A brand that sells teaching kits to schools needs a small quadcopter that pupils put together, program and fly from a phone in the classroom. It has to survive beginners: hard landings, touches against walls, and building and stripping many times a year. Pupils swap the battery between flights and hang small add-ons under the body. They must always see which way the craft points.

Schools buy by the class set, so the price is low to middling and cost matters more than looks. Repairs should need only the piece that broke. The kit is made under contract by a plastics and electronics shop. Its tools have two halves and no side actions, and there is little hand labour for each kit.

The craft flies indoors, in dry rooms. It charges from the micro-USB leads and computer ports that classrooms already have.

| Item | Target or limit |
|---|---|
| Volume | 10,000 kits a year |
| Plan, ready to fly | within 180 x 180 mm |
| Height | 50 mm at most |
| Mass without add-on | 54 g |
| Add-on carried below | 15 g |
| Supply | 3.7 V, 15 W in hover |
| Flight time without add-on | 0.135 h, about 8 minutes |
| Contact with a wall at 1 m/s | nothing touches the blades |
| Charging | micro-USB, 5 V, 0.5 A at most from a computer |
| Pupil's tools | one cross-head screwdriver, no soldering or glue |

# The design

## What the rotors must lift

At 54 g each of four rotors holds up 13.5 g. With the add-on it is 69 / 4 = 17.3 g. Control needs thrust beyond that, so every gram in the structure counts.

The energy follows from the brief: 15 W x 0.135 h = 2.0 Wh, or 0.55 Ah at 3.7 V. I take a 600 mAh pouch cell. It weighs about 16 g and is the heaviest single piece.

In flight the arms are lightly loaded. Landings, wall contact and pupils' hands set the structure.

## Choosing the layout

| Choice | Taken | Alternative, and why it loses |
|---|---|---|
| Rotor pattern | X, axes on a 90 mm square | A plus pattern also fits in 180 mm, with rotors 49 mm from the middle. But the blades then reach the board, and an arm lies across the cell's way out at the tail. |
| Drive | Propeller on the motor shaft | Geared 58 mm propellers would fit and cut ideal hover power by almost a tenth (53/58). They add four gear pairs and their shafts for pupils to align. |
| Structure | Moulded frame, separate board | A circuit board with arms saves pieces. But its sensors shake with the motors, and a broken arm costs the electronics. |
| Guards | Four separate pieces | Moulded with the frame, one broken rail scraps the frame. |
| Cell | Under the board, in from the tail | On top of the board, the cover must come off at each change. |

The guards reach 40.8 mm from each rotor axis, so the plan is 2 x (45 + 40.8) = 171.6 mm square. The propellers are 53 mm across. Their tips pass 12.6 mm inside the guards and 5.4 mm from the board's ears, which lie at nearly the same height.

A wall sets that room. Corner first at 1 m/s and with the add-on, one guard takes 0.077 kg x (1 m/s)² / 2 = 0.0385 J. A rail 6.6 mm outside the blades, on two struts, would have to stop this with 5.8 N on average, and the force's peak could carry it into them. So the rail stands 6 mm further out, and a third strut backs it where the corner strikes. In damp PA6, taken at 1,000 MPa, that strut alone gives an estimated 0.46 mm a newton. The force then peaks at √(2 x 38.5 / 0.46) = 13 N, and the rail moves in by 6 mm. Its tilt brings the guard's raised middle in by about 2.5 mm more, which leaves 4 mm to the blades.

## Rotor torque against motor torque

The pieces add up to about 62 g, so I size the hover at 15.5 g, or 0.152 N, a rotor.

- Ideal power is T^1.5 / √(2ρA) = 0.82 W, with a disc of 0.0022 m².
- If the small blades reach 40% of the ideal, the shaft needs 2.0 W.
- At about 24,900 rpm that is 0.78 mN m. A 7 x 20 mm coreless motor is rated at 0.9 mN m and peaks at 1.2.
- With the add-on, thrust and torque rise by a quarter to about 0.97 mN m. That is above the rating and below the peak.

The motor's two bronze bushes carry the shaft. Each can is pressed 7.5 mm deep into a slit socket of 6.8 mm bore. The socket's grip is estimated at 7 to 22 N, against 0.26 N of full thrust.

Two propellers turn each way, to cancel torque and give yaw. One raised pip or two, on blade and arm, shows the pupil which propeller goes where. The canopy's long, low nose and steep tail are meant to show which way the craft points. But the frame, guards, canopy and propellers are all black, so pupils must try this across a classroom, also from ahead and behind. If they misread it, the front guards need a bright colour.

## A frame that opens without slides

Each arm is a thin blade, 10 mm deep at the root and about 2 mm thick. Full thrust bends the root by 0.26 N x 43 mm = 11 N mm. With a section modulus of 34 mm³ that is 0.3 MPa.

The battery bay joins the four arms. Its floor runs from wall to wall, over ribs that continue the arms. The cell is 25 x 8 mm and the bay 25.6 x 8.8 mm, which leaves a tenth of the height for swelling. Four lips hold the cell down, and a sprung tongue latches it at the tail. Slots below the lips let the mould's core form their undersides. Four hooked lugs under the bay take the add-on.

## Keeping the shaking off the sensors

The rotors turn at roughly 370 to 510 turns a second. The board hangs in four hollow silicone dampers, and with the canopy should ring at an estimated 175 Hz upright. At 370 Hz it then passes 1 / ((370/175)² - 1) = 0.29 of the shaking.

A pupil can't overtighten the dampers, because each screw has a 6 mm shoulder that seats on its post. Free, a damper is 6.6 mm long, so each bead is squeezed by 0.3 mm. In a hard landing the board sinks 0.7 mm and lands on rests and lips on the bay's walls.

## Pieces, materials and processes

| Piece | Material | Process | What it asks of the shape |
|---|---|---|---|
| Frame | PA6 | injection moulding, sprue drilled off | shut-offs lean 3 degrees; sprue spot 0.2 mm below the cell's seat |
| Guards | PA6 | injection moulding | parting follows the struts' lower edges |
| Propellers A, B | PA6 | injection moulding | blade edges 0.3 mm thick, so that they fill |
| Canopy | ABS | injection moulding | polished cavity; hook barbs face outward |
| Dampers | silicone | compression moulding | beads strip off a loose pin |
| Main board | FR4, 1 mm | etched, placed, reflowed | holes for dampers, pegs and hooks |
| Barometer pad | open-cell foam | die cutting | plain square |

At 10,000 kits a year, moulds pay for themselves. PA6 suits the pieces that flex or take knocks. ABS gives the canopy its gloss.

Motors, cell, screws, connectors, switch and Wi-Fi module are bought.

## Current, plugs and leads

A blocked motor would draw 4.2 V / 0.83 ohm = 5 A through a 2 A plug. A shunt and a comparator in the processor have to end each pulse at 1.8 A. Four motors at that limit take 7.2 A and the electronics and add-on a little more, about 8 A in all. The battery connector is good for 9 A. The slide switch carries only 0.3 A, so it drives a transistor that cuts the supply.

Motor leads leave through a window in the foot, pass round the arm and plug in at the board's side. The anticlockwise motors have their leads changed over in the plug. The battery lead loops out beside the rear right post, and its plug has 7 mm of grip below the canopy's tail.

## Building and repairing it

The board arrives soldered, with its foam and dampers fitted.

1. Lay each motor's leads through the socket's slit and press the motor down.
2. Snap on the guards.
3. Set the board on its posts and drive four screws.
4. Plug in the motors, connect the cell for a moment and check their directions.
5. Press on the propellers.
6. Snap on the canopy, slide in the cell and plug it in.

A guard's collar can't pass over a propeller, so the propeller comes off before a guard is changed. The collar also closes round the socket's slit, so a motor comes out after its guard.

I haven't shown that the kit lasts many builds a year. The posts' screw threads, snaps, hubs, latch and plugs must first go through a year's cycles; posts that strip need metal inserts, and screws with a thread to match.

## Check against the brief

| Target | Verdict |
|---|---|
| 10,000 a year | met in layout: no tool needs side actions; the dampers' mould adds a loose pin |
| 180 x 180 mm | met: 171.6 mm each way |
| Height 50 mm | met: about 45 mm |
| 54 g | missed: frame 10.3, guards 7.0, canopy 4.3, board 7, cell and lead 16.5, motors 12.4, propellers 1, small parts 3, about 62 g. I see no cheap cure: will the buyer allow this, plus what the changes below add? Flight time must then be reworked |
| 15 g add-on | missed by estimate: estimated full thrust is 84 to 105 g for 77 g of craft, and motor torque is above its rating; it needs stronger motors, rated for loaded hover and with thrust to spare for control on a run-down cell, which add mass and cost; their sockets, plugs and current limit must suit |
| 3.7 V, 15 W | to be tested: one 3.7 V cell; hover power not measured |
| 0.135 h | to be tested: 2.22 Wh / 15 W = 0.148 h, if nearly the whole cell is used |
| Wall at 1 m/s | to be tested: corner first and with the add-on, the guard stays an estimated 4 mm clear of the blades; a wall test of damp and of dry guards must also strike the rail between its struts, and show that the collars stay on their sockets |
| Micro-USB, 0.5 A | socket fitted; current limit to be tested |
| One screwdriver | to be tested: only the four board screws need a tool, but the propellers take an estimated 30 to 40 N of push and pull; the pupil must hold the motor can when pulling, or it may leave its 7 N socket first, and the hubs must grip more lightly, yet never slip or come off at full throttle |
| Low to middling price | not costed: moulds, bought parts and the handwork on each board (dampers, foam, battery lead) must be priced before release |

The thrust margin is the main weakness. At the lower estimate the loaded craft hovers only on a fresh cell.

The slim guards save mass and can bend or break, so they are made to be replaced. Yet the brief wants wall touches survived: the struts' stress at the 13 N peak must be worked out, and struts that would yield made thicker. Flat landings stress the frame by an estimated 7 MPa for each newton on a foot. At 10 N a foot that is 70 MPa, about the yield of dry PA6, and damp PA6 yields sooner. So hard landings are missed by estimate, and the frame must be deeper where this stress peaks, sized by drop tests of damp frames and of dry ones, which are more brittle, at some cost in mass.

The model below has none of these changes yet. I hold its release for the motors, frame, guard struts, wall and building tests, costing and the buyer's answer on mass; the hubs' grip and the front guards' colour can be set on the first mouldings.

design.py (build123d, millimetres) builds the pieces and their assembly, and ends with product, the parts list, where each made piece names the folder of its shop programs. Its other words: bodies: what moves as one, the first standing still; joins: how the copies of a body hold; joints: a tree, each at 0 in the pose drawn; holds_by: the pair that keeps a setting, or hand, or load; stops: copies that meet at the end of a range; cables: drawn only; order: each copy with the way it comes from, and how far; show: about six seconds of the product at work; yearly: how many are made in a year; spec: the ratings, loads, sizes and flows of such a product; drives: what moves each axis; tools: tool points with their payload; balances: it walks, flies, swims or balances. Part 1 of 2:

FILE: design.py
"""Educational nano quadcopter kit: a moulded X frame, four coreless motors with guards, one board, a canopy and a cell.
The nose points to -x and the craft's left side to -y."""
import math

from build123d import *


UP = (Align.CENTER, Align.CENTER, Align.MIN)
DOWN = (Align.CENTER, Align.CENTER, Align.MAX)
DRAFT = 0.75
LEAN = math.tan(math.radians(DRAFT))
SHUT_OFF = 3  # the lean of edges along which a mould's halves shut on each other
SHUT_LEAN = math.tan(math.radians(SHUT_OFF))

# Rotors: name, side in x, side in y, propeller, blade angle as it stands
ROTOR_PITCH = 90
ROTOR_XY = ROTOR_PITCH / 2
ROTORS = [("front left", -1, -1, "A", -46), ("front right", -1, 1, "B", 45), ("rear right", 1, 1, "A", -45), ("rear left", 1, -1, "B", 45)]
CORNERS = [(sx, sy) for _, sx, sy, _, _ in ROTORS]

# Coreless motor 7 x 20, from its rear face
MOTOR_Z, MOTOR_D, MOTOR_L = 7.5, 7, 20
SHAFT_D, SHAFT_OUT = 1, 5
CAN_WALL, TUBE_D, TUBE_FOOT = 0.3, 2.2, 5.5
BUSH_D, BUSH_L, BUSH_PLAY = 1.8, 1.5, 0.04
MAGNET_D, MAGNET_FOOT, MAGNET_L = 5, 6, 12.5
CUP_D, CUP_BORE, CUP_FOOT, CUP_L = 6, 5.3, 4.2, 14
PLATE_T, COMMUTATOR_D, COMMUTATOR_L = 1.2, 1.6, 2.2
CAP_L, CAP_FLOOR, CAP_WALL, LEAD_PITCH = 3.6, 1.2, 0.7, 1.25
BRUSH_T, BRUSH_H, BRUSH_Z = 0.15, 0.8, 2.4

# Frame: arms, given by their distance from the middle
ARM_START, ARM_KNEE, ARM_END = 18, 20.5, 59.7
ARM_ROOT_Z, ARM_ROOT_TOP, ARM_TIP_Z, ARM_TIP_TOP = 16, 26, 6, 15
ARM_T, ARM_T_TOP = 2.2, 1.9
# Frame: motor sockets and feet
SOCKET_D, SOCKET_TOP = 9.3, 15
SOCKET_BORE, SOCKET_SLIT = 6.8, 1  # springs open round a 7 mm motor can; the leads are laid in through the slit
SHOULDER_D, COLLAR_Z, COLLAR_H = 10.6, 7.5, 5.3
BARB_W, BARB_OUT, BARB_GAP = 2.4, 0.4, 0.2
KEY_W, KEY_OUT, KEY_PLAY = 2, 1.2, 0.1  # keeps the guard from turning
FOOT_D, FOOT_ROUND, FOOT_FLOOR = 6.6, 1, 1.2
WELL_D, WELL_FLOOR_D = 5.6, 4.2
WINDOW_W, WINDOW_TOP, WINDOW_Y = 2.2, 5.4, 2.75
# Frame: posts
POST_PITCH, POST_D, POST_TOP = 40, 5, 28
POST_BASE, POST_FOOT = 22, 20
WEB_D, WEB_T, WEB_FOOT = 5.6, 2.7, 15  # the web under a post lets the core draw
PILOT_D, PILOT_DEPTH = 1.6, 6  # for a 2 mm thread-forming screw
# Frame: battery bay, a tenth higher than a new cell, which swells with age
WALL_Y, WALL_TOP, WALL_END, BAY_Y, BAY_H, BAY_FLARE = 14.8, 28.7, 20.8, 12.8, 8.8, 0.6
FLOOR_X, FLOOR_Z, FLOOR_T = 17.5, 17.5, 1.2
DECK = FLOOR_Z + FLOOR_T
BAR_T, BAR_TOP, STOP_T, STOP_TOP = 1.3, 21.7, 1, 25
LIP_Y, LIP_Z, LIP_LAND, LIP_BEVEL = 11.4, DECK + BAY_H, 0.6, 0.3
LIPS = [(-8.5, -6, -5, 0.6), (16.8, 18, WALL_END, 1.7)]  # start, start of the lead-in, end, rise of the lead-in
LIP_TOP = LIP_Z + LIPS[-1][-1] + LIP_LAND
WALL_LOW = LIP_Z + LIPS[0][-1]  # away from the lips the walls keep clear of the parts under the board
REST_X, REST_Y, REST_L, REST_W = -6, 13.6, 1.8, 1.5  # when the dampers bottom, the bare board lands on two rests and the rear lips
RIB_T, RIB_Z, RIB_REACH, CROSS_X = 2.4, 15, 15, 5.5  # the arms run on under the floor
VENTS, VENT_D = [(-11, 0), (0, 7.7), (0, -7.7)], 5
SPOT_D, SPOT_DEPTH = 3.5, 0.2  # the sprue is drilled off below the cell's seat
TONGUE_ROOT, TONGUE_W, TONGUE_SLIT, TONGUE_T, TONGUE_TIP_T = 7, 5.2, 1.2, 2.5, 1.5
CATCH_H, CATCH_TOP, CATCH_RAMP, CATCH_ROUND = 2.6, 0.9, 3.6, 0.4
LUG_Y, LUG_W, LUG_T, LUG_Z, TOE_OUT, TOE_H = 7.5, 5, 1.5, 12.6, 1.6, 1.2
PIPS, PIP_D, PIP_H, PIP_PITCH, PIP_ARM, PIP_BLADE = {"A": 1, "B": 2}, 1.1, 0.25, 2, 53, 5.5

# Guard, about the motor's axis
GUARD_R, RAIL_T, RAIL_Z, RAIL_H, RAIL_ARC = 40.8, 1.7, 24.3, 2.5, 120
PEAK_TOP, PEAK_BASE_W, PEAK_TOP_W, PEAK_T = 35.3, 20, 3.8, 1.3
STRUT_ANGLE, STRUT_T = 45, 2.1
STRUT_UNDER = [(7.5, COLLAR_Z), (16.1, 9.3), (25.3, 13.4), (32.6, 18.2), (40.2, RAIL_Z + 0.1)]
STRUT_OVER = [(7.5, 12), (14.9, 13.1), (22.3, 15.9), (29.7, 20.1), (39.3, 26.6)]
ROOT_R, ROOT_W = 7.5, 3
COLLAR_D, COLLAR_BORE, COLLAR_SLIT, COLLAR_BACK = 12, SOCKET_D, 2.4, 5.6

# Propeller, from the hub's lower face: radius, chord in plan, blade angle, thickness
HUB_Z, HUB_D, HUB_BAND, HUB_H, HUB_NECK_D, HUB_TIP_D = 28.1, 4.8, 2.7, 5.8, 3.2, 1.4
HUB_BORE, HUB_GRIP, HUB_RIB_W, HUB_BORE_DEPTH = 1.06, 0.9, 0.2, 4.5  # three narrow ribs crush on the 1 mm shaft and hold with 30 to 40 N
BLADE_Z = 2.2
BLADE_EDGE = 0.3  # blunt enough to fill
BLADE = [(1.2, 2.6, 7, 1.1), (4, 3.2, 17, 1), (8, 4.4, 20, 0.9), (12, 5.2, 17, 0.85), (16, 5.3, 14, 0.8), (20, 4.7, 11, 0.75),
         (23, 3.8, 10, 0.7), (25.3, 2.5, 9, 0.7), (26.5, 1.1, 9, 0.65)]

# Damper: a hollow bead on each side of the board. The four carry board and canopy at 175 Hz upright and 105 Hz across, under the rotors' 370 to 510 Hz.
DAMPER_D, DAMPER_HEAD, DAMPER_SQUEEZE = 6, 2.8, 0.3  # each bead is drawn at its free height
DAMPER_NECK, DAMPER_NECK_BORE, DAMPER_TIP_D, DAMPER_ROOM = 4.8, 3.8, 4, 4.5
BEAD_WALL, BEAD_TOP, BEAD_TIP = 0.5, 1.9, 0.5
# Board and screw
BOARD_Z, BOARD_T = POST_TOP + DAMPER_HEAD - DAMPER_SQUEEZE, 1
BOARD_TOP = BOARD_Z + BOARD_T
BOARD_X, BOARD_Y, BOARD_END_Y, EAR_D, BOARD_ROUND = 25.5, 20.5, 17, 7, 0.8
FLANGE_D, FLANGE_T, HEAD_D, HEAD_H = 5, 0.6, 3.5, 1.9
SCREW_Z = BOARD_TOP + DAMPER_HEAD - DAMPER_SQUEEZE
SCREW_D, SCREW_L, SCREW_PITCH = 2, 5, 0.8
SHANK_D, SHANK_L = 3, round(SCREW_Z - POST_TOP)  # the screw's shoulder seats on the post and sets the damper's squeeze
# Parts on the board
MOTOR_SOCKET_X, MOUTH_Y, MOTOR_PIN_Z, PLUG_GRIP = 12.3, 20.1, 1.8, 0.8
SWITCH_X, SWITCH_Y, SWITCH_H, SWITCH_TRAVEL, KNOB = -3.8, -18.5, 3.5, 2, 1.5
USB_X, USB_PROUD = -3.3, 0.7
ADD_ON_Y = 19.9  # the mouth of the add-on socket, under the rear right motor socket
TAIL_X, TAIL_Y, TAIL_PITCH = 23, 14, 2.4  # the holes for the battery lead
WIFI_X, WIFI_L, WIFI_W = -13, 24, 16
BARO_X, BARO_Y, FOAM_W, FOAM_T, FOAM_R = 4.5, -6.5, 5, 3, 0.5

# Canopy: half plan at the knuckle, top line, and lower edge seen from the side
CANOPY_WALL, KNUCKLE_Z, KNUCKLE_BLEND, FLANK_LEAN, SKIRT_LEAN, CREASE_R = 1.1, 36.5, 1, 20, 1.5, 1.6
NOSE_X, NOSE_R, TAIL, TAIL_R = -45.8, 2.5, (34.5, 8), 6
CANOPY_PLAN = [(NOSE_X, 10.2), (-34, 13.4), (-23, 15.7), (-12, 16.9), (0, 17.3), (10, 17.3), (20, 17), (29.8, 16.2)]
CANOPY_TOP = [(-49, 39.4), (-34, 41.5), (-13, 43.7), (0, 44.5), (10, 44.8), (17.5, 44.5), (24, 42.8), (30, 39.2), (34, 34.8), (36.5, 30)]
NOSE_RIM = [(-48, 37.2), (-38, 38.4), (-30, 39.2), (-26.2, 37.6), (-24.6, 34.5)]
LEG_X, SCALLOP_R, NOTCH_X, NOTCH_Z, NOTCH_R, SKIRT_X, TAIL_RIM = (22.3, 24.3), 4.5, 20.5, 35.3, 1, 7.6, 30.5
HOOK_X, HOOK_L, HOOK_Z, HOOK_OUT, HOOK_GAP = 4.3, 4.6, 28.3, 0.75, 0.2
SLOT_L, SLOT_W, SLOT_R, SLOT_Y = 5.6, 2.6, 0.6, 16.3
PEG_X, PEG_Y, PEG_W, PEG_T, PEG_Z, PEG_ARCH, PEG_HOLE = 23.2, 10.8, 2, 1, 30.3, 33.5, 2.4  # four pegs locate it on the board within 0.1

# Battery: pouch cell 802540 at its largest, and behind it the taped head with protection circuit, thermistor and socket
CELL_BODY, CELL_HEAD, CELL_W, CELL_T, CELL_PLAY = 40, 2.5, 25, 8, 0.2
CELL_L, CELL_X, CELL_Z = CELL_BODY + CELL_HEAD, -FLOOR_X + BAR_T + CELL_PLAY, DECK
CATCH_X = CELL_X + CELL_L + 2 * CELL_PLAY
TONGUE_END = CATCH_X + CATCH_TOP + CATCH_RAMP
# Battery connector BT2.0, on edge, where two fingers pinch the plug under the canopy's tail
POWER_X, POWER_Y, POWER_Z = CELL_X + CELL_L, 10.6, CELL_Z + CELL_T / 2
POWER_W, POWER_H, POWER_PITCH, POWER_OUT, POWER_GRIP = 3.2, 6.2, 2.8, 3.5, 7

# Leads: a motor's pair on the right side, from the foot's window round the arm to the plug; the battery's pair, from its plug to the board
MOTOR_WIRE, POWER_WIRE = 0.6, 1.5
FRONT_LEAD = [(-42.5, 38, 3.6), (-37.5, 39, 5), (-33.5, 37, 10.5), (-27, 30, 12.5), (-22.5, 26, 8), (-17, 26, 11), (-14.8, 24.5, 21), (-13.2, 24.3, 30)]
REAR_LEAD = [(42.5, 38, 3), (38, 33.8, 8.5), (31, 27, 14), (25.5, 21, 13), (22.5, 20.5, 7.5), (19, 22, 8.5), (16.5, 23.5, 17), (13, 24.3, 30)]
POWER_LEAD = [(42.6, 12.6, 22.4), (44, 17.6, 20.8), (39, 20.6, 19.8), (31.5, 18, 20.4), (25.2, 14.9, 23.4)]


def turned(points):
    """A half section through (radius, z) points, to be revolved about z."""
    with BuildSketch(Plane.XZ) as half:
        Polygon(*points, align=None)
    return half.sketch


def arm_section(reach, low, high):
    """An arm's blade, cut across at that distance from the middle."""
    with BuildSketch(Plane.YZ.offset(reach)) as blade:
        Polygon((-ARM_T / 2, low), (ARM_T / 2, low), (ARM_T_TOP / 2, high), (-ARM_T_TOP / 2, high), align=None)
    return blade.sketch


def arm():
    with BuildPart() as part:
        loft([arm_section(ARM_START, ARM_ROOT_Z, ARM_ROOT_TOP), arm_section(ARM_KNEE, ARM_ROOT_Z, ARM_ROOT_TOP),
              arm_section(ARM_END, ARM_TIP_Z, ARM_TIP_TOP)], ruled=True)
    return part.part


def web_cone():
    """The cone that bounds a post's web."""
    with BuildPart() as part:
        Cone(WEB_D / 2 + POST_BASE * SHUT_LEAN, WEB_D / 2, POST_BASE, align=UP)
    return part.part


def post():
    """A board post on an arm that runs along x, with the web that carries it."""
    r = POST_D / 2 + 0.15
    with BuildPart() as part:
        with BuildSketch(Plane.YZ):
            slim = WEB_T / 2 - (POST_BASE - WEB_FOOT) * LEAN
            Polygon((-slim, WEB_FOOT), (slim, WEB_FOOT), (WEB_T / 2, POST_BASE), (-WEB_T / 2, POST_BASE), align=None)
        extrude(amount=POST_D, both=True)
        add(web_cone(), mode=Mode.INTERSECT)
        revolve(turned([(0, POST_FOOT), (ARM_T / 2, POST_FOOT), (r, POST_BASE - 0.4), (r, POST_BASE), (POST_D / 2, POST_TOP), (0, POST_TOP)]), Axis.Z)
    return part.part


def pilot():
    r = PILOT_D / 2
    with BuildPart() as part:
        revolve(turned([(0, POST_TOP - PILOT_DEPTH), (r - 0.07, POST_TOP - PILOT_DEPTH), (r, POST_TOP - 0.4), (SCREW_D / 2 + 0.05, POST_TOP), (0, POST_TOP)]), Axis.Z)
    return part.part


def pips(kind, height):
    """A row of pips along x, sunk into the face that they stand on."""
    with BuildPart() as part:
        with Locations((0, 0, height)), GridLocations(PIP_PITCH, 0, PIPS[kind], 1, align=(Align.MIN, Align.CENTER)):
            Cone(PIP_D / 2 + 0.1, PIP_D / 2 - 0.1, 2.4 * PIP_H, align=DOWN)
    return part.part


def key():
    """The guard's key on the outer side of a socket whose arm comes from -x, with a lead-in on top."""
    with BuildPart() as part:
        with BuildSketch(Plane.XY.offset(ARM_TIP_Z)):
            with Locations((SOCKET_D / 2 + KEY_OUT, 0)):
                Rectangle(KEY_OUT + 0.7, KEY_W, align=(Align.MAX, Align.CENTER))
        extrude(amount=COLLAR_Z + COLLAR_H - ARM_TIP_Z, taper=0.5)
        chamfer(part.faces().sort_by(Axis.Z)[-1].edges().sort_by(Axis.X)[1:], 0.4)
    return part.part


def barb_room():
    """The room under a socket's two barbs, open downward. It follows the socket's wall, which stays even."""
    top, r = COLLAR_Z + COLLAR_H + BARB_GAP, SOCKET_D / 2 - 0.2
    with BuildPart() as part:
        with BuildSketch(Plane.XY.offset(top)):
            Rectangle(SOCKET_D + 4 * BARB_OUT, BARB_W + 0.2)
        extrude(amount=-top, taper=-SHUT_OFF)
        Cone(r - top * LEAN, r, top, align=UP, rotation=(0, 0, 90), mode=Mode.SUBTRACT)
    return part.part


def socket():
    """A motor socket from outside: foot, the guard's shoulder and seat, and two barbs."""
    r, barb_z = SOCKET_D / 2, COLLAR_Z + COLLAR_H + BARB_GAP
    with BuildPart() as part:
        revolve(turned([(0, 0), (FOOT_D / 2, 0), (r - 0.2, WINDOW_TOP - 1), (r, ARM_TIP_Z), (r - 0.15, SOCKET_TOP - 0.3), (r - 0.45, SOCKET_TOP), (0, SOCKET_TOP)]), Axis.Z)
        fillet(part.edges().sort_by(Axis.Z)[0], FOOT_ROUND)
        with BuildSketch(Plane.XY.offset(ARM_TIP_Z)):
            Circle(SHOULDER_D / 2)
        extrude(amount=COLLAR_Z - ARM_TIP_Z, taper=DRAFT)
        with BuildSketch(Plane.XZ):
            Polygon((r - 0.8, barb_z), (r + BARB_OUT, barb_z), (r + BARB_OUT, barb_z + 0.6), (r - 0.1, SOCKET_TOP), (r - 0.8, SOCKET_TOP), align=None)
            mirror(about=Plane.YZ)
        extrude(amount=BARB_W / 2, both=True)
        add(barb_room(), mode=Mode.SUBTRACT)
    return part.part


def lead_slot():
    """The slot across the well, which opens into the windows."""
    with BuildPart() as part:
        with BuildSketch(Plane.XY.offset(FOOT_FLOOR)):
            Rectangle(WINDOW_W - 0.5, 2 * WINDOW_Y + 0.1)
        extrude(amount=MOTOR_Z - FOOT_FLOOR, taper=-SHUT_OFF)
    return part.part


def socket_room():
    """Inside a socket: the motor's bore with its lead-in and ledge, the well under it, and the two windows for the leads."""
    r = SOCKET_BORE / 2
    with BuildPart() as part:
        revolve(turned([(0, FOOT_FLOOR), (WELL_FLOOR_D / 2, FOOT_FLOOR), (WELL_D / 2, MOTOR_Z), (r, MOTOR_Z), (r, SOCKET_TOP - 0.3),
                        (r + 0.3, SOCKET_TOP), (0, SOCKET_TOP)]), Axis.Z)
        add(lead_slot())
        with BuildSketch(Plane.XY.offset(WINDOW_TOP)):
            with PolarLocations(WINDOW_Y + 1.5, 2, 90):
                Rectangle(3, WINDOW_W + 0.1)
        extrude(amount=-WINDOW_TOP, taper=-DRAFT)
    return part.part


def lead_slits():
    """A slit down each socket to its inner window, so that a motor goes in and out with its plug on."""
    with BuildPart() as part:
        with BuildSketch(Plane.XY.offset(WINDOW_TOP - 0.4)):
            with GridLocations(ROTOR_PITCH, ROTOR_PITCH - SOCKET_D + 1, 2, 2):
                Rectangle(SOCKET_SLIT, 4)
        extrude(amount=1.3, taper=-SHUT_OFF)
        extrude(part.faces().group_by(Axis.Z)[-1], amount=SOCKET_TOP, taper=-DRAFT)
    return part.part


def rib():
    """An arm's rib under the floor, along x from the middle."""
    with BuildPart() as part:
        sections = []
        for reach, low in ((0, RIB_Z), (RIB_REACH, RIB_Z), (ARM_START + 1, ARM_ROOT_Z)):
            with BuildSketch(Plane.YZ.offset(reach)) as section:
                Polygon((0.1 - RIB_T / 2, low), (RIB_T / 2 - 0.1, low), (RIB_T / 2, FLOOR_Z + 0.2), (-RIB_T / 2, FLOOR_Z + 0.2), align=None)
            sections.append(section.sketch)
        loft(sections, ruled=True)
    return part.part


def lips():
    """Two lips on each side wall, bevelled along the cell's edge, each with a lead-in toward the tail."""
    with BuildPart() as part:
        for start, ramp, end, rise in LIPS:
            for y, lift in ((LIP_Y, LIP_BEVEL), (LIP_Y + 2 * LIP_BEVEL, 0), (WALL_Y - 0.4, 0)):
                with BuildSketch(Plane.XZ.offset(-y)):
                    Polygon((start, LIP_Z + lift), (ramp, LIP_Z + lift), (end, LIP_Z + rise), (end, LIP_Z + rise + LIP_LAND), (ramp, WALL_TOP), (start, WALL_TOP), align=None)
            loft(ruled=True)
        mirror(about=Plane.XZ)
    return part.part


def lip_slots():
    """The room under the lips, open downward, with round ends. The rear ones flare, to lead the cell in."""
    inner, outer, r = LIP_Y - 0.1, BAY_Y + 0.2, 0.75
    (front_start, _, front_end, _), (rear_start, *_) = LIPS
    plans = [[(front_start - r, inner), (front_end + r, inner), (front_end + r, outer), (front_start - r, outer)],
             [(rear_start - r, inner), (WALL_END + 2, inner), (WALL_END + 2, outer + 3 * BAY_FLARE), (rear_start - r, outer)]]
    with BuildPart() as part:
        for plan, (start, ramp, end, rise) in zip(plans, LIPS):
            with BuildPart() as slot:
                with BuildSketch(Plane.XY.offset(LIP_Z + rise)) as top:
                    Polygon(*plan, align=None)
                    fillet(top.vertices(), r)
                extrude(amount=ARM_ROOT_Z - 1 - LIP_Z - rise, taper=-SHUT_OFF)
                # Along the wall it has draft only, and leaves the wall its thickness
                with BuildSketch(Plane.XY.offset(LIP_Z + rise)):
                    Polygon((-WALL_END, 0), (WALL_END + 2, 0), (WALL_END + 2, outer + 2 * BAY_FLARE), (WALL_END - 2, outer), (-WALL_END, outer), align=None)
                extrude(amount=-LIP_Z, taper=-0.5, mode=Mode.INTERSECT)
                with BuildSketch(Plane.XZ):
                    Polygon((start - 2, 0), (end + 3, 0), (end + 3, LIP_Z + rise), (end, LIP_Z + rise), (ramp, LIP_Z), (start - 2, LIP_Z), align=None)
                extrude(amount=-BOARD_Y, mode=Mode.INTERSECT)
        mirror(about=Plane.XZ)
    return part.part


def behind_walls():
    """The room behind the side walls' leaning rear ends."""
    with BuildPart() as part:
        with BuildSketch(Plane.XZ):
            Polygon((WALL_END + LIP_TOP * SHUT_LEAN, 0), (WALL_END + 4, 0), (WALL_END + 4, LIP_TOP), (WALL_END, LIP_TOP), align=None)
        extrude(amount=WALL_Y + 1, both=True)
    return part.part


def tongue():
    """The battery's latch: a tapered spring with a rounded catch, which a fingertip presses down with about 6 N."""
    top = DECK + CATCH_H
    with BuildPart() as part:
        with BuildSketch(Plane.XZ) as side:
            Polygon((CROSS_X, DECK - TONGUE_T), (TONGUE_ROOT + 1, DECK - TONGUE_T), (CATCH_X, DECK - TONGUE_TIP_T), (TONGUE_END, DECK - TONGUE_TIP_T + 0.3), (TONGUE_END, DECK - 0.3),
                    (CATCH_X + CATCH_TOP, top), (CATCH_X, top), (CATCH_X, DECK), (CROSS_X, DECK), align=None)
            fillet(side.vertices().group_by(Axis.Y)[-1], CATCH_ROUND)
        extrude(amount=TONGUE_W / 2, both=True)
    return part.part


def sprue_spot():
    r, rim = SPOT_D / 2, DECK - SPOT_DEPTH
    with BuildPart() as part:
        revolve(turned([(0, rim - r / math.tan(math.radians(59))), (r, rim), (r, DECK), (0, DECK)]), Axis.Z)
    return part.part


def front_stop():
    """The front bar, and on it a thinner wall with a rounded top."""
    face, rise = BAR_T - FLOOR_X, STOP_TOP - FLOOR_Z
    with BuildPart() as part:
        with BuildSketch(Plane.XZ) as side:
            Polygon((-FLOOR_X, FLOOR_Z), (face + 0.1, FLOOR_Z), (face + 0.1 - rise * LEAN, STOP_TOP), (face - STOP_T + 0.05, STOP_TOP), (face - STOP_T, BAR_TOP),
                    (0.05 - FLOOR_X, BAR_TOP), align=None)
            fillet(side.vertices().group_by(Axis.Y)[-1], CATCH_ROUND)
        extrude(amount=FLOOR_X, both=True)
        with BuildSketch(Plane.YZ):
            Trapezoid(2 * FLOOR_X - BAR_T, STOP_TOP, 90 - DRAFT, align=(Align.CENTER, Align.MIN))
        extrude(amount=-FLOOR_X, mode=Mode.INTERSECT)
    return part.part


def make_frame():
    height, corner = WALL_TOP - ARM_ROOT_Z, FLOOR_X - BAR_T / 2
    with BuildPart() as frame:
        # Arms and the bay's side walls
        with PolarLocations(0, 4, 45):
            add(arm())
        with BuildSketch(Plane.XY.offset(ARM_ROOT_Z)):
            with Locations((WALL_END + 1, 0)):
                Rectangle(WALL_END + 1 + WALL_Y, 2 * WALL_Y, align=(Align.MAX, Align.CENTER))
        extrude(amount=height, taper=DRAFT)
        add(behind_walls(), mode=Mode.SUBTRACT)
        with BuildSketch(Plane.YZ):
            Polygon((-BAY_Y, ARM_ROOT_Z), (BAY_Y, ARM_ROOT_Z), (BAY_Y + height * LEAN, WALL_TOP), (-BAY_Y - height * LEAN, WALL_TOP), align=None)
        extrude(amount=WALL_END + 1, both=True, mode=Mode.SUBTRACT)
        # Floor from wall to wall and out to the front arms, with its vents, the slits of the tongue and a lead-in at its rear edge
        with BuildSketch(Plane.XY.offset(FLOOR_Z)):
            Polygon((FLOOR_X, 0), (FLOOR_X, BAY_Y + 0.6), (-BAY_Y - 0.6, BAY_Y + 0.6), (-corner, corner), (-corner, 0), align=None)
            mirror(about=Plane.XZ)
            with Locations(*VENTS):
                Circle(VENT_D / 2, mode=Mode.SUBTRACT)
            with Locations(*[(FLOOR_X, side * (TONGUE_W + TONGUE_SLIT) / 2) for side in (-1, 1)]):
                SlotOverall(2 * (FLOOR_X - TONGUE_ROOT), TONGUE_SLIT, mode=Mode.SUBTRACT)
        extrude(amount=FLOOR_T)
        with BuildSketch(Plane.XZ):
            Polygon((FLOOR_X - 1.2, DECK), (FLOOR_X, DECK - 0.5), (FLOOR_X, DECK), align=None)
        extrude(amount=LIP_Y, both=True, mode=Mode.SUBTRACT)
        add(tongue())
        # Ribs under the floor: a cross from arm to arm, and a bar at the tongue's root
        with PolarLocations(0, 4, 45):
            add(rib())
        with BuildSketch(Plane.XY.offset(FLOOR_Z)):
            with Locations((CROSS_X, 0)):
                Rectangle(RIB_T, 2 * CROSS_X)
        extrude(amount=RIB_Z - FLOOR_Z, taper=2 * DRAFT)
        add(sprue_spot(), mode=Mode.SUBTRACT)
        # Front bar from arm to arm, and on it the wall that stops the cell by its face
        add(front_stop())
        # Four lips over the battery, each above an open slot, clear of the arms' roots
        (front_start, _, front_end, _), (rear_start, ramp, _, _) = LIPS
        for side in (-1, 1):
            with BuildSketch(Plane.XZ.offset(side * (BAY_Y + WALL_Y) / 2)):
                Polygon((ramp, WALL_TOP), (WALL_END + (LIP_TOP - WALL_TOP) * SHUT_LEAN, WALL_TOP), (WALL_END, LIP_TOP), align=None)
            extrude(amount=(WALL_Y - BAY_Y) / 2 - height * LEAN, both=True)
        add(lip_slots(), mode=Mode.SUBTRACT)
        add(lips())
        # The walls are lower ahead of the lips and between them, and each front lip carries a rest for the board
        with BuildSketch(Plane.XZ):
            for start, end in ((-FLOOR_X, front_start), (front_end, rear_start)):
                with Locations((start, WALL_LOW)):
                    Rectangle(end - start, LIP_TOP - WALL_LOW, align=(Align.MIN, Align.MIN))
        extrude(amount=WALL_Y, both=True, mode=Mode.SUBTRACT)
        with BuildSketch(Plane.XY.offset(WALL_TOP)):
            with Locations((REST_X, REST_Y), (REST_X, -REST_Y)):
                Rectangle(REST_L, REST_W)
        extrude(amount=LIP_TOP - WALL_TOP, taper=2 * DRAFT)
        # Hooked lugs for an add-on, two under each end
        for sx, sy in CORNERS:
            with BuildSketch(Plane.XY.offset(FLOOR_Z)):
                with Locations((sx * (FLOOR_X - LUG_T / 2), sy * LUG_Y)):
                    Rectangle(LUG_T, LUG_W)
            with BuildSketch(Plane.XY.offset(LUG_Z)):
                with Locations((sx * (FLOOR_X - LUG_T / 2 + (FLOOR_Z - LUG_Z) * SHUT_LEAN), sy * LUG_Y)):
                    Rectangle(LUG_T, LUG_W - 0.2)
            loft()
            with Locations((sx * (FLOOR_X + TOE_OUT / 2 - 0.25), sy * LUG_Y, LUG_Z)):
                Box(TOE_OUT + 0.5, LUG_W - 0.2, TOE_H, align=UP)
        # Posts, motor sockets with the guards' keys, and the pips
        with PolarLocations(POST_PITCH / math.sqrt(2), 4, 45):
            add(post())
            add(pilot(), mode=Mode.SUBTRACT)
        with GridLocations(ROTOR_PITCH, ROTOR_PITCH, 2, 2):
            add(socket())
            add(socket_room(), mode=Mode.SUBTRACT)
        with PolarLocations(ROTOR_PITCH / math.sqrt(2), 4, 45):
            add(key())
        add(lead_slits(), mode=Mode.SUBTRACT)
        fall = math.degrees(math.atan2(ARM_ROOT_TOP - ARM_TIP_TOP, ARM_END - ARM_KNEE))
        for _, sx, sy, kind, _ in ROTORS:
            with Locations(Rot(0, 0, math.degrees(math.atan2(sy, sx))) * Pos(ARM_KNEE, 0, ARM_ROOT_TOP) * Rot(0, fall, 0) * Pos(PIP_ARM - ARM_KNEE, 0)):
                add(pips(kind, PIP_H))
    return frame.part


def strut():
    """One rising strut of a guard along x, with the boss at its root."""
    inner, top = COLLAR_BORE / 2 + 0.5, RAIL_Z + RAIL_H
    with BuildPart() as part:
        with BuildSketch(Plane.XZ):
            with BuildLine():
                under = Spline(*STRUT_UNDER)
                over = Spline(*STRUT_OVER)
                Polyline(under @ 1, (STRUT_UNDER[-1][0], STRUT_OVER[-1][1]), over @ 1)
                Line(under @ 0, over @ 0)
            make_face()
        extrude(amount=STRUT_T, both=True)
        with BuildSketch(Plane.YZ):
            slim = STRUT_T / 2 - (top - COLLAR_Z) * LEAN
            Polygon((-STRUT_T / 2, COLLAR_Z - 1), (STRUT_T / 2, COLLAR_Z - 1), (slim, top), (-slim, top), align=None)
        extrude(amount=GUARD_R, mode=Mode.INTERSECT)
        with BuildSketch(Plane.XY.offset(COLLAR_Z)):
            with Locations((inner, 0)):
                Rectangle(ROOT_R + 0.1 - inner, ROOT_W, align=(Align.MIN, Align.CENTER))
        extrude(amount=COLLAR_H, taper=DRAFT)
    return part.part


def peak():
    """The guard's peak: a piece of cone that stands on the rail."""
    top, inner = RAIL_Z + RAIL_H, GUARD_R - RAIL_T
    with BuildPart() as part:
        revolve(turned([(inner, top), (GUARD_R, top), (inner + 0.1 + PEAK_T, PEAK_TOP), (inner + 0.1, PEAK_TOP)]), Axis.Z)
        with BuildSketch(Plane.YZ) as face:
            Polygon((-PEAK_BASE_W / 2, top), (PEAK_BASE_W / 2, top), (PEAK_TOP_W / 2, PEAK_TOP), (-PEAK_TOP_W / 2, PEAK_TOP), align=None)
            fillet(face.vertices().group_by(Axis.Y)[-1], 1.5)
        extrude(amount=GUARD_R + 1, mode=Mode.INTERSECT)
    return part.part


def keyway():
    """The room for the socket's key, wider at its mouth."""
    with BuildPart() as part:
        for z, more in ((COLLAR_Z, 0.4), (COLLAR_Z + 0.5, 0), (COLLAR_Z + COLLAR_H, -0.05)):
            with BuildSketch(Plane.XY.offset(z)):
                Rectangle(COLLAR_BORE / 2 + KEY_OUT + KEY_PLAY + more, KEY_W + KEY_PLAY + 2 * more, align=(Align.MIN, Align.CENTER))
        loft(ruled=True)
    return part.part


def make_guard():
    bore, top = COLLAR_BORE / 2, COLLAR_Z + COLLAR_H
    with BuildPart() as guard:
        with BuildSketch(Plane.XZ.rotated((0, 0, -RAIL_ARC / 2))):
            with Locations((GUARD_R - RAIL_T, RAIL_Z)):
                Rectangle(RAIL_T, RAIL_H, align=(Align.MIN, Align.MIN))
        revolve(axis=Axis.Z, revolution_arc=RAIL_ARC)
        add(peak())
        with PolarLocations(0, 3, -STRUT_ANGLE, 3 * STRUT_ANGLE):
            add(strut())
        # The collar, with a lead-in for the barbs and a slit that straddles the arm
        revolve(turned([(bore + 0.3, COLLAR_Z), (COLLAR_D / 2, COLLAR_Z), (COLLAR_D / 2 - COLLAR_H * LEAN, top), (bore, top), (bore, COLLAR_Z + 0.5)]), Axis.Z)
        with BuildSketch(Plane.XY.offset(COLLAR_Z)):
            Rectangle(COLLAR_D, COLLAR_SLIT, align=(Align.MAX, Align.CENTER))
            with Locations((-COLLAR_BACK, 0)):
                Rectangle(2, COLLAR_D, align=(Align.MAX, Align.CENTER))
        extrude(amount=COLLAR_H, taper=-DRAFT, mode=Mode.SUBTRACT)
        # From strut to strut the collar is thick, and has the keyway at the middle one
        with BuildSketch(Plane.XZ.rotated((0, 0, -STRUT_ANGLE))):
            Polygon((bore + 0.6, COLLAR_Z), (ROOT_R - 0.1, COLLAR_Z), (ROOT_R - 0.1 - COLLAR_H * LEAN, top), (bore + 0.6, top), align=None)
        revolve(axis=Axis.Z, revolution_arc=2 * STRUT_ANGLE)
        add(keyway(), mode=Mode.SUBTRACT)
    return guard.part


def blade_section(radius, chord, angle, thick, hand):
    """A cambered section with blunt edges. hand is 1 for a propeller that turns anticlockwise."""
    rise, edge = hand * chord / 2 * math.tan(math.radians(angle)), BLADE_EDGE / 2
    with BuildSketch(Plane.YZ.offset(radius).shift_origin((radius, 0, BLADE_Z))) as section:
        with BuildLine():
            back = ThreePointArc((-chord / 2, edge - rise), (0, thick - edge + 0.04), (chord / 2, edge + rise))
            face = ThreePointArc((chord / 2, rise - edge), (0, 0.04 - edge), (-chord / 2, -rise - edge))
            Line(back @ 1, face @ 0)
            Line(face @ 1, back @ 0)
        make_face()
    return section.sketch


def propeller(kind, hand):
    _, _, angle, thick = BLADE[1]
    with BuildPart() as blade:
        loft([blade_section(*row, hand) for row in BLADE])
        with Locations(Pos(PIP_BLADE, 0, BLADE_Z) * Rot(hand * angle, 0, 0)):
            add(pips(kind, thick - BLADE_EDGE / 2 + PIP_H - 0.1))
    with BuildPart() as part:
        with BuildSketch(Plane.XZ):
            with BuildLine():
                side = Polyline((HUB_TIP_D / 2, HUB_H), (0, HUB_H), (0, 0), (HUB_D / 2, 0), (HUB_D / 2, HUB_BAND), (HUB_NECK_D / 2, HUB_H - 0.9))
                RadiusArc(side @ 1, side @ 0, -1.2)
            make_face()
        revolve(axis=Axis.Z)
        with PolarLocations(0, 2):
            add(blade.part)
        with BuildSketch():
            Circle(HUB_BORE / 2)
            with PolarLocations(HUB_GRIP / 2, 3):
                Rectangle(HUB_BORE, HUB_RIB_W, align=(Align.MIN, Align.CENTER), mode=Mode.SUBTRACT)
        extrude(amount=HUB_BORE_DEPTH, mode=Mode.SUBTRACT)
        Cone(HUB_GRIP / 2 + 0.35, HUB_GRIP / 2 - 0.05, 0.4, align=UP, mode=Mode.SUBTRACT)
    return part.part


def make_propeller_a():
    return propeller("A", -1)


def make_propeller_b():
    return propeller("B", 1)


def canopy_plan(z, inset):
    """The canopy's outline at a height, drawn in by inset: flanks that lean above the knuckle, a blunt nose, and a tail of three facets."""
    rise = z - KNUCKLE_Z
    skirt = rise * math.tan(math.radians(SKIRT_LEAN)) + inset
    flank = skirt + (rise + math.hypot(rise, KNUCKLE_BLEND)) / 2 * math.tan(math.radians(FLANK_LEAN - SKIRT_LEAN)) + inset * 0.05
    side = [(x, y - flank) for x, y in CANOPY_PLAN]
    side = [(side[0][0] + skirt, side[0][1] + skirt / 4), *side[1:]]
    facet = (TAIL[0] - side[-1][0]) / (CANOPY_PLAN[-1][1] - TAIL[1])
    side[-1] = (side[-1][0] + facet * flank - skirt * math.hypot(1, facet), side[-1][1])
    tail = (TAIL[0] - skirt, TAIL[1] - skirt * (math.hypot(1, facet) - 1) / facet)
    with BuildSketch(Plane.XY.offset(z)) as plan:
        with BuildLine():
            right = Spline(*side)
            left = Spline(*[(x, -y) for x, y in side])
            Polyline(right @ 1, tail, (tail[0], -tail[1]), left @ 1)
            Line(left @ 0, right @ 0)
        make_face()
        fillet(plan.vertices().group_by(Axis.X)[0], NOSE_R - inset)
        fillet(plan.vertices().group_by(Axis.X)[-2], TAIL_R - inset)
    return plan.sketch


def canopy_body(inset):
    """The solid under the canopy's skin, or with an inset the room inside it."""
    roof = Edge.make_spline([Vector(p) for p in CANOPY_TOP])
    line = [roof @ (k / 16) + (roof % (k / 16)).rotate(Axis.Z, -90) * inset for k in range(17)]
    low, high = HOOK_Z - 0.5 - inset, KNUCKLE_Z + 10
    with BuildPart() as part:
        loft([canopy_plan(low + (high - low) * k / 8, inset) for k in range(9)])
        with BuildSketch(Plane.XZ):
            with BuildLine():
                top = Spline(*line)
                Polyline(top @ 1, (line[-1].X, low - 1), (line[0].X, low - 1), top @ 0)
            make_face()
        extrude(amount=BOARD_Y, both=True, mode=Mode.INTERSECT)
        fillet(part.faces().sort_by(Axis.Z)[-1].edges(), CREASE_R - inset)
        # A scallop in the flank beside each screw
        with Locations((0, 0, low - 1)), GridLocations(POST_PITCH, POST_PITCH, 2, 2):
            Cone(SCALLOP_R + inset - 0.2, SCALLOP_R + inset + 0.2, high - low, align=UP, mode=Mode.SUBTRACT)
    return part.part


def canopy_rim(reach=70):
    """All that lies under the canopy's lower edge, seen from the side: the nose arch, the notches for the sockets, and the hooks."""
    hook, lean = (HOOK_X - HOOK_L / 2, HOOK_X + HOOK_L / 2), (BOARD_TOP - HOOK_Z) * SHUT_LEAN
    with BuildSketch(Plane.XZ) as under:
        with BuildLine():
            arch = Spline(*NOSE_RIM)
            Polyline(arch @ 1, (-LEG_X[1], BOARD_TOP), (-LEG_X[0], BOARD_TOP), (-NOTCH_X, NOTCH_Z), (-SKIRT_X - 0.3, NOTCH_Z), (-SKIRT_X, BOARD_TOP),
                     (hook[0], BOARD_TOP), (hook[0] + lean, HOOK_Z), (hook[1] - lean, HOOK_Z), (hook[1], BOARD_TOP),
                     (SKIRT_X, BOARD_TOP), (SKIRT_X + 0.3, NOTCH_Z), (NOTCH_X, NOTCH_Z), (LEG_X[0], BOARD_TOP), (BOARD_X + 0.5, BOARD_TOP), (BOARD_X + 2, TAIL_RIM),
                     (reach, TAIL_RIM), (reach, 0), (-reach, 0), (-reach, NOSE_RIM[0][1]), arch @ 0)
        make_face()
        fillet([v for v in under.vertices() if NOTCH_Z in (round(v.Y, 2), round(v.Z, 2))], NOTCH_R)
    return under.sketch


def canopy_barbs():
    """A barb on each hook, which catches under the board."""
    root, tip, catch = SLOT_Y + SLOT_W / 2 - 0.6, SLOT_Y + SLOT_W / 2 + HOOK_OUT, BOARD_Z - HOOK_GAP
    with BuildPart() as part:
        with BuildSketch(Plane.YZ.offset(HOOK_X)):
            Polygon((root, catch), (root, HOOK_Z + 0.3), (tip, HOOK_Z + 0.3), (tip, catch), align=None)
            mirror(about=Plane.YZ)
        extrude(amount=HOOK_L / 2 - 0.3, both=True)
    return part.part


def canopy_lead_ins():
    """What is bevelled off each hook and its barb, so that it finds its slot."""
    edge = SLOT_Y + SLOT_W / 2
    foot, head = Vector(edge - 0.5, HOOK_Z), Vector(edge + HOOK_OUT, BOARD_Z - HOOK_GAP - 0.5)
    low, high = foot - (head - foot) * 0.1, head + (head - foot) * 0.1
    with BuildPart() as part:
        with BuildSketch(Plane.YZ.offset(HOOK_X)):
            Polygon(low, (high.X + (high.Y - low.Y) * SHUT_LEAN, low.Y), high, align=None)
            mirror(about=Plane.YZ)
        extrude(amount=HOOK_L / 2 + 0.1, both=True)
    return part.part


def canopy_pegs():
    """Four ribs across the flanks, each ending in a pointed peg that stands in a hole of the board."""
    inner, outer, top = PEG_Y - PEG_W / 2, PEG_Y + PEG_W / 2, KNUCKLE_Z + 10
    with BuildPart() as part:
        with BuildSketch(Plane.YZ):
            Polygon((inner + 0.4, PEG_Z), (outer - 0.4, PEG_Z), (outer, PEG_Z + 0.5), (outer + 0.03, PEG_ARCH - 0.6), (outer + 0.6, PEG_ARCH), (BOARD_Y, PEG_ARCH), (BOARD_Y, top),
                    (inner - (top - PEG_Z) * LEAN, top), (inner, PEG_Z + 0.5), align=None)
            mirror(about=Plane.YZ)
        extrude(amount=BOARD_X, both=True)
        with BuildSketch(Plane.XZ):
            with Locations((PEG_X, PEG_Z), (-PEG_X, PEG_Z)):
                root = PEG_T / 2 + (top - PEG_Z) * math.tan(math.radians(0.5))
                Polygon((-PEG_T / 2, 0), (PEG_T / 2, 0), (root, top - PEG_Z), (-root, top - PEG_Z), align=None)
        extrude(amount=BOARD_Y, both=True, mode=Mode.INTERSECT)
    return part.part


def make_canopy():
    skin = canopy_body(0)
    with BuildPart() as room:
        add(canopy_body(CANOPY_WALL))
        add(canopy_pegs(), mode=Mode.SUBTRACT)
    with BuildPart() as under:
        extrude(canopy_rim(), amount=BOARD_Y, both=True)
        add(canopy_pegs(), mode=Mode.SUBTRACT)
    with BuildPart() as canopy:
        add(skin)
        add(room.part, mode=Mode.SUBTRACT)
        add(under.part, mode=Mode.SUBTRACT)
        add(canopy_barbs())
        add(canopy_lead_ins(), mode=Mode.SUBTRACT)
    return canopy.part


def make_damper():
    """Both ends are alike and narrower than the board's hole: a blunt pin in the bore draws the first bead through."""
    r, neck, tip, bore, room = DAMPER_D / 2, DAMPER_NECK / 2, DAMPER_TIP_D / 2, SHANK_D / 2, DAMPER_ROOM / 2
    bead = [(neck, 0), (r - 0.15, 0), (r, 0.3), (r, BEAD_TOP), (tip + 0.05, DAMPER_HEAD - BEAD_TIP), (tip, DAMPER_HEAD), (bore + 0.1, DAMPER_HEAD), (bore, DAMPER_HEAD - 0.3),
            (bore, BEAD_TOP), (room, BEAD_TOP - 0.3), (room, BEAD_WALL + 0.2), (DAMPER_NECK_BORE / 2, BEAD_WALL)]
    with BuildPart() as damper:
        revolve(turned([*[(x, BOARD_T + z) for x, z in bead], *[(x, -z) for x, z in reversed(bead)]]), Axis.Z)
    return damper.part


def make_board():
    with BuildPart() as board:
        with BuildSketch() as outline:
            Rectangle(2 * BOARD_X, 2 * BOARD_END_Y)
            Rectangle(POST_PITCH, 2 * BOARD_Y)
            Rectangle(POST_PITCH + EAR_D, POST_PITCH)
            with GridLocations(POST_PITCH, POST_PITCH, 2, 2):
                Circle(EAR_D / 2)
            fillet([v for v in outline.vertices() if round(abs(v.Y), 3) in (BOARD_END_Y, BOARD_Y)], BOARD_ROUND)
            with GridLocations(POST_PITCH, POST_PITCH, 2, 2):
                Circle(DAMPER_NECK / 2, mode=Mode.SUBTRACT)
            with Locations((HOOK_X, SLOT_Y), (HOOK_X, -SLOT_Y)):
                RectangleRounded(SLOT_L, SLOT_W, SLOT_R, mode=Mode.SUBTRACT)
            with GridLocations(2 * PEG_X, 2 * PEG_Y, 2, 2):
                Circle(PEG_HOLE / 2, mode=Mode.SUBTRACT)
        extrude(amount=BOARD_T)
    return board.part


def make_foam():
    with BuildPart() as foam:
        with BuildSketch():
            RectangleRounded(FOAM_W, FOAM_W, FOAM_R)
        extrude(amount=FOAM_T)
    return foam.part


def make_screw():
    """Washer-head shoulder screw for plastics, with a cross recess."""
    r, shank, tip = SCREW_D / 2, SHANK_D / 2, -SHANK_L - SCREW_L
    with BuildPart() as screw:
        revolve(turned([(0, tip), (r - 0.3, tip), (r, tip + 0.6), (r, -SHANK_L), (shank - 0.1, -SHANK_L), (shank, 0.3 - SHANK_L), (shank, 0), (FLANGE_D / 2, 0), (FLANGE_D / 2, FLANGE_T),
                        (HEAD_D / 2, FLANGE_T), (HEAD_D / 2, HEAD_H), (0, HEAD_H)]), Axis.Z)
        fillet(screw.edges().sort_by(Axis.Z)[-1], 0.7)
        with BuildSketch(Plane.XY.offset(HEAD_H)):
            Rectangle(2, 0.5)
            Rectangle(0.5, 2)
        extrude(amount=-1, mode=Mode.SUBTRACT)
    return screw.part


def make_motor_can():
    """The drawn steel can, with the tube that carries magnet and bushes."""
    r, ceiling = MOTOR_D / 2, MOTOR_L - 2 * CAN_WALL
    with BuildPart() as can:
        revolve(turned([(r - CAN_WALL, 0), (r, 0), (r, MOTOR_L), (BUSH_D / 2, MOTOR_L), (BUSH_D / 2, TUBE_FOOT), (TUBE_D / 2, TUBE_FOOT),
                        (TUBE_D / 2, ceiling), (r - CAN_WALL, ceiling)]), Axis.Z)
        fillet(can.faces().sort_by(Axis.Z)[-1].outer_wire().edges(), 0.5)
    return can.part


def sleeve(outside, bore, length):
    with BuildPart() as part:
        Cylinder(outside / 2, length, align=UP)
        Hole(bore / 2)
    return part.part


def make_motor_magnet():
    return sleeve(MAGNET_D, TUBE_D, MAGNET_L)


def make_motor_bush():
    return sleeve(BUSH_D, SHAFT_D + BUSH_PLAY, BUSH_L)


def make_motor_cap():
    """The plastic end cap, with the two brushes that lie on the commutator."""
    r = MOTOR_D / 2 - CAN_WALL
    with BuildPart() as cap:
        revolve(turned([(0, 0), (r, 0), (r, CAP_L), (r - CAP_WALL, CAP_L), (r - CAP_WALL, CAP_FLOOR), (0, CAP_FLOOR)]), Axis.Z)
        with BuildSketch(Plane.XY.offset(BRUSH_Z)):
            with PolarLocations((COMMUTATOR_D + BRUSH_T) / 2, 2):
                with Locations((0, -0.6)):
                    Rectangle(BRUSH_T, r, align=(Align.CENTER, Align.MIN))
        extrude(amount=BRUSH_H)
    return cap.part


def make_motor_shaft():
    with BuildPart() as shaft:
        with Locations((0, 0, CAP_FLOOR)):
            Cylinder(SHAFT_D / 2, MOTOR_L + SHAFT_OUT - CAP_FLOOR, align=UP)
        chamfer(shaft.edges().filter_by(GeomType.CIRCLE), 0.15)
    return shaft.part


def make_motor_winding():
    """The hollow copper cup on its moulded plate, with the commutator under it."""
    low, plate, top = CUP_FOOT - COMMUTATOR_L, CUP_FOOT + PLATE_T, CUP_FOOT + CUP_L
    with BuildPart() as winding:
        revolve(turned([(SHAFT_D / 2, low), (COMMUTATOR_D / 2, low), (COMMUTATOR_D / 2, CUP_FOOT), (CUP_D / 2, CUP_FOOT), (CUP_D / 2, top),
                        (CUP_BORE / 2, top), (CUP_BORE / 2, plate), (SHAFT_D / 2, plate)]), Axis.Z)
    return winding.part


def make_motor_socket():
    """PicoBlade 1.25 mm, two pins, side entry. The mouth is at y = 0 and faces +y."""
    back = (Align.CENTER, Align.MAX, Align.MIN)
    with BuildPart() as part:
        Box(5.4, 4.2, 3.4, align=back)
        with Locations((0, -0.6, 0)):
            Box(7.6, 3, 2.2, align=back)
        with Locations((0, 0, MOTOR_PIN_Z)):
            Box(3.3, 3.2, 2.4, align=(Align.CENTER, Align.MAX, Align.CENTER), mode=Mode.SUBTRACT)
        with Locations((0, 0, 3)):
            Box(1, 3.2, 0.4, align=back, mode=Mode.SUBTRACT)
        with Locations((LEAD_PITCH / 2, -4.2, 0), (-LEAD_PITCH / 2, -4.2, 0)):
            Box(0.3, 1.2, 0.3, align=back)
    return part.part


def make_motor_plug():
    """Its plug, with a key on top, in the socket's coordinates."""
    with BuildPart() as part:
        with Locations((0, 0, MOTOR_PIN_Z)):
            Box(3.32, 3.2, 2.4, align=(Align.CENTER, Align.MAX, Align.CENTER))
            Box(4.25, PLUG_GRIP, 3.2, align=(Align.CENTER, Align.MIN, Align.CENTER))
        with Locations((0, 0, 3)):
            Box(0.9, 3, 0.4, align=(Align.CENTER, Align.MAX, Align.MIN))
    return part.part

def power_outline(wall):
    """The connector's section, drawn in by a wall. Two bevelled corners key it."""
    with BuildSketch(Plane.YZ) as section:
        Rectangle(POWER_W - 2 * wall, POWER_H - 2 * wall)
        chamfer(section.vertices().group_by(Axis.Y)[-1], 0.9 - wall / 2)
    return section.sketch


def make_power_socket():
    """BT2.0 socket, standing out of the battery's head toward +x."""
    with BuildPart() as part:
        extrude(power_outline(0), amount=POWER_OUT)
        extrude(Pos(0.5, 0) * power_outline(0.45), amount=POWER_OUT, mode=Mode.SUBTRACT)
    return part.part


def make_power_plug():
    """Its plug, with a ribbed grip, in the socket's coordinates."""
    with BuildPart() as part:
        extrude(Pos(0.5, 0) * power_outline(0.44), amount=POWER_OUT - 0.5)
        chamfer(part.faces().sort_by(Axis.X)[0].edges(), 0.3)
        extrude(Pos(POWER_OUT, 0) * power_outline(0), amount=POWER_GRIP)
        with Locations((POWER_OUT + POWER_GRIP / 2 + 0.5, 0)), GridLocations(1.6, POWER_W, 3, 2):
            Box(0.8, 0.5, POWER_H, mode=Mode.SUBTRACT)
    return part.part


def make_add_on_socket():
    """JST SH 1 mm, six pins, side entry, hanging under the board. The mouth is at y = 0 and faces +y."""
    with BuildPart() as part:
        Box(8, 4.25, 2.9, align=(Align.CENTER, Align.MAX, Align.MAX))
        with Locations((0, 0, -1.6)):
            Box(6.4, 3, 1.8, align=(Align.CENTER, Align.MAX, Align.CENTER), mode=Mode.SUBTRACT)
        with Locations((0, -1, -1.3)), GridLocations(1, 0, 6, 1):
            Box(0.2, 2, 0.5, align=(Align.CENTER, Align.MAX, Align.CENTER))
    return part.part


def make_switch():
    """Slide switch, hanging under the board, its knob toward -y."""
    with BuildPart() as part:
        Box(9, 3.6, SWITCH_H, align=DOWN)
        with Locations((0, 0, -SWITCH_H / 2)):
            Box(4 + SWITCH_TRAVEL, 2.1, 2.3, mode=Mode.SUBTRACT)
            Box(KNOB + SWITCH_TRAVEL + 0.2, 2, KNOB + 0.1, align=(Align.CENTER, Align.MAX, Align.CENTER), mode=Mode.SUBTRACT)
    return part.part


def make_switch_knob():
    with BuildPart() as part:
        with Locations((0, 0, -SWITCH_H / 2)):
            Box(4, 2, 2.2)
            Box(KNOB, 3.8, KNOB, align=(Align.CENTER, Align.MAX, Align.CENTER))
    return part.part


def make_usb_socket():
    """USB micro-B: mouth 6.9 x 1.85, at y = 0 and facing +y, hanging under the board."""
    with BuildPart() as part:
        with BuildSketch(Plane.XZ):
            Polygon((-3.75, 0), (-3.75, -1.6), (-2.9, -2.45), (2.9, -2.45), (3.75, -1.6), (3.75, 0), align=None)
        extrude(amount=5)
        with BuildSketch(Plane.XZ):
            Polygon((-3.45, -0.3), (-3.45, -1.45), (-2.75, -2.15), (2.75, -2.15), (3.45, -1.45), (3.45, -0.3), align=None)
            with Locations((0, -0.9)):
                Rectangle(5, 0.6, mode=Mode.SUBTRACT)
        extrude(amount=3.5, mode=Mode.SUBTRACT)
    return part.part


def make_wifi_module():
    """ESP-12F: a small board with a shield, its antenna toward -x."""
    with BuildPart() as part:
        Box(WIFI_L, WIFI_W, 0.8, align=UP)
        with Locations((3, 0, 0.8)):
            Box(15, 12, 2.3, align=UP)
    return part.part


def make_battery():
    with BuildPart() as part:
        with BuildSketch(Plane.YZ):
            RectangleRounded(CELL_W, CELL_T, 0.8, align=(Align.CENTER, Align.MIN))
        extrude(amount=CELL_L)
        fillet(part.faces().sort_by(Axis.X)[0].edges(), 0.5)
    return part.part


def run(points, first, last, wire, finish):
    """A lead through points on the frame, which leaves and arrives in the given directions."""
    spots = [Vector(p) for p in points]
    between = [((b - a).normalized() + (c - b).normalized()).normalized() for a, b, c in zip(spots, spots[1:], spots[2:])]
    ways = [Vector(first), *between, Vector(last)]
    return {"d": wire, "finish": finish, "through": [["frame", [round(v, 2) for v in p], [round(v, 3) for v in w]] for p, w in zip(spots, ways)]}


def motor_lead(sx, sy, pole, finish):
    """From the end cap down into the foot, out through its inner window, round the arm and up to the plug."""
    x, apart, pin_z = sx * ROTOR_XY + pole * 0.45, pole * LEAD_PITCH / 2, BOARD_TOP + MOTOR_PIN_Z
    foot = [(x, sy * ROTOR_XY, MOTOR_Z), (x, sy * (ROTOR_XY - 1), 4.3), (x, sy * (ROTOR_XY - 4.3), 3.1)]
    way = [(px + pole * 0.4, sy * py, pz) for px, py, pz in (FRONT_LEAD if sx < 0 else REAR_LEAD)]
    return run([*foot, *way, (sx * MOTOR_SOCKET_X + apart, sy * (MOUTH_Y + PLUG_GRIP), pin_z)], (0, 0, -1), (0, -sy, 0), MOTOR_WIRE, finish)


def power_lead(pole, finish):
    """From the plug, in a loop beside the rear right post, up into its hole in the board. Plus is the upper pin and the front hole."""
    apart = pole * POWER_PITCH / 2
    way = [(x - apart * 0.25 * (k == len(POWER_LEAD) - 1), y, z + apart * 0.6) for k, (x, y, z) in enumerate(POWER_LEAD)]
    start, end = (POWER_X + POWER_OUT + POWER_GRIP, POWER_Y, POWER_Z + apart), (TAIL_X - pole * TAIL_PITCH / 2, TAIL_Y, BOARD_Z)
    return run([start, *way, end], (1, 0, 0), (0, 0, 1), POWER_WIRE, finish)


if __name__ == "__main__":
    guard, damper, screw, propeller_a, propeller_b = make_guard(), make_damper(), make_screw(), make_propeller_a(), make_propeller_b()
    can, magnet, bush, cap, shaft, winding = make_motor_can(), make_motor_magnet(), make_motor_bush(), make_motor_cap(), make_motor_shaft(), make_motor_winding()
    motor_socket, motor_plug = make_motor_socket(), make_motor_plug()
    axes = [Pos(sx * ROTOR_XY, sy * ROTOR_XY) for sx, sy in CORNERS]
    motors = [at * Pos(0, 0, MOTOR_Z) for at in axes]
    hubs = [(kind, at * Pos(0, 0, HUB_Z) * Rot(0, 0, angle)) for at, (_, _, _, kind, angle) in zip(axes, ROTORS)]
    posts = [Pos(sx * POST_PITCH / 2, sy * POST_PITCH / 2) for sx, sy in CORNERS]
    mouths = [Pos(sx * MOTOR_SOCKET_X, sy * MOUTH_Y, BOARD_TOP) * Rot(0, 0, 90 - 90 * sy) for sx, sy in CORNERS]
    assembly = Compound(children=[
        make_frame(),  # Frame-1
        *[at * Rot(0, 0, math.degrees(math.atan2(sy, sx))) * guard for at, (sx, sy) in zip(axes, CORNERS)],  # Guard
        *[at * can for at in motors],  # Motor can
        *[at * Pos(0, 0, MAGNET_FOOT) * magnet for at in motors],  # Motor magnet
        *[at * Pos(0, 0, z) * bush for at in motors for z in (TUBE_FOOT, MOTOR_L - BUSH_L)],  # Motor bush
        *[at * cap for at in motors],  # Motor end cap
        *[at * shaft for at in motors],  # Motor shaft
        *[at * winding for at in motors],  # Motor winding
        *[at * propeller_a for kind, at in hubs if kind == "A"],  # Propeller A
        *[at * propeller_b for kind, at in hubs if kind == "B"],  # Propeller B
        Pos(0, 0, BOARD_Z) * make_board(),  # Main board-1
        *[at * Pos(0, 0, BOARD_Z) * damper for at in posts],  # Damper
        *[at * Pos(0, 0, SCREW_Z) * screw for at in posts],  # Board screw
        *[at * motor_socket for at in mouths],  # Motor socket
        *[at * motor_plug for at in mouths],  # Motor plug
        Pos(POWER_X, POWER_Y, POWER_Z) * make_power_socket(),  # Battery socket-1
        Pos(POWER_X, POWER_Y, POWER_Z) * make_power_plug(),  # Battery plug-1
        Pos(MOTOR_SOCKET_X, ADD_ON_Y, BOARD_Z) * make_add_on_socket(),  # Add-on socket-1
        Pos(SWITCH_X, SWITCH_Y, BOARD_Z) * make_switch(),  # Power switch-1
        Pos(SWITCH_X - SWITCH_TRAVEL / 2, SWITCH_Y, BOARD_Z) * make_switch_knob(),  # Switch knob-1
        Pos(USB_X, BOARD_Y + USB_PROUD, BOARD_Z) * make_usb_socket(),  # USB socket-1
        Pos(WIFI_X, 0, BOARD_TOP) * make_wifi_module(),  # Wi-Fi module-1
        Pos(BARO_X, BARO_Y, BOARD_TOP) * make_foam(),  # Barometer foam-1
        make_canopy(),  # Canopy-1
        Pos(CELL_X, 0, CELL_Z) * make_battery(),  # Battery-1
    ])

# A motor has straight brushes and turns clockwise with plus on its white lead; its brushes count with the end cap, and plate and commutator with the winding
MOTOR = "coreless DC motor 7 x 20, 3.7 V 1.55 A, 45000 rpm"
LEAD_COLOURS = {"A": ("white plastic", "black plastic"), "B": ("black plastic", "white plastic")}  # on plus, on the switched pin
BATTERY = "lithium-polymer battery 802540, 3.7 V 600 mAh 25C, with protection circuit, thermistor cut-out (charge 0 to 45 C) and BT2.0 socket 9 A"
SWITCH = "slide switch JS102011SAQN, 6 V 0.3 A"
NUMBERS = range(1, len(ROTORS) + 1)
PROPELLERS = [f"Propeller {kind}-{k // 2 + 1}" for k, (_, _, _, kind, _) in enumerate(ROTORS)]
SPINS = [f"{name} rotor" for name, *_ in ROTORS]
ABOVE, BELOW = [0, 0, 1], [0, 0, -1]
SLOW, FAST = 2.1, 3.4


def motor_parts(n):
    return [f"Motor can-{n}", f"Motor magnet-{n}", f"Motor bush-{2 * n - 1}", f"Motor bush-{2 * n}", f"Motor end cap-{n}", f"Motor shaft-{n}", f"Motor winding-{n}"]


def flight(*legs):
    steps, angles = [], [0] * len(ROTORS)
    for seconds, turns in legs:
        angles = [angle + round(360 * count) * (-1 if rotor[3] == "A" else 1) for angle, count, rotor in zip(angles, turns, ROTORS)]
        steps.append({"move": dict(zip(SPINS, angles)), "seconds": seconds, "steady": True})
    return steps


product = {
    "name": "Educational nano quadcopter",
    "yearly": 10000,
    "pieces": {
        "Frame": {"folder": "frame", "material": "PA6", "finish": "black plastic"},
        "Guard": {"folder": "guard", "material": "PA6", "finish": "black plastic"},
        "Canopy": {"folder": "canopy", "material": "ABS", "finish": "glossy black plastic"},
        "Propeller A": {"folder": "propeller_a", "material": "PA6", "finish": "black plastic"},
        "Propeller B": {"folder": "propeller_b", "material": "PA6", "finish": "black plastic"},
        "Damper": {"folder": "damper", "material": "silicone", "finish": "black rubber"},
        "Main board": {"folder": "main_board", "material": "FR4", "finish": "black plastic"},
        "Barometer foam": {"folder": "barometer_foam", "material": "foam", "finish": "black foam"},
        "Board screw": {"bought": f"washer-head thread-forming shoulder screw for dampers {SCREW_D} x {SCREW_L}, shoulder {SHANK_D} x {SHANK_L}", "material": "hardened steel",
                        "finish": "blackened steel", "grams": 0.6,
                        "threads": [{"male": True, "d": SCREW_D, "pitch": -SCREW_PITCH, "from": [0, 0, -SHANK_L], "to": [0, 0, -SHANK_L - SCREW_L]}]},
        "Motor can": {"bought": MOTOR, "material": "steel", "finish": "nickel", "grams": 1.15},
        "Motor magnet": {"bought": MOTOR, "material": "neodymium magnet", "finish": "nickel", "grams": 1.2},
        "Motor bush": {"bought": MOTOR, "material": "sintered bronze", "finish": "bronze", "grams": 0.02},
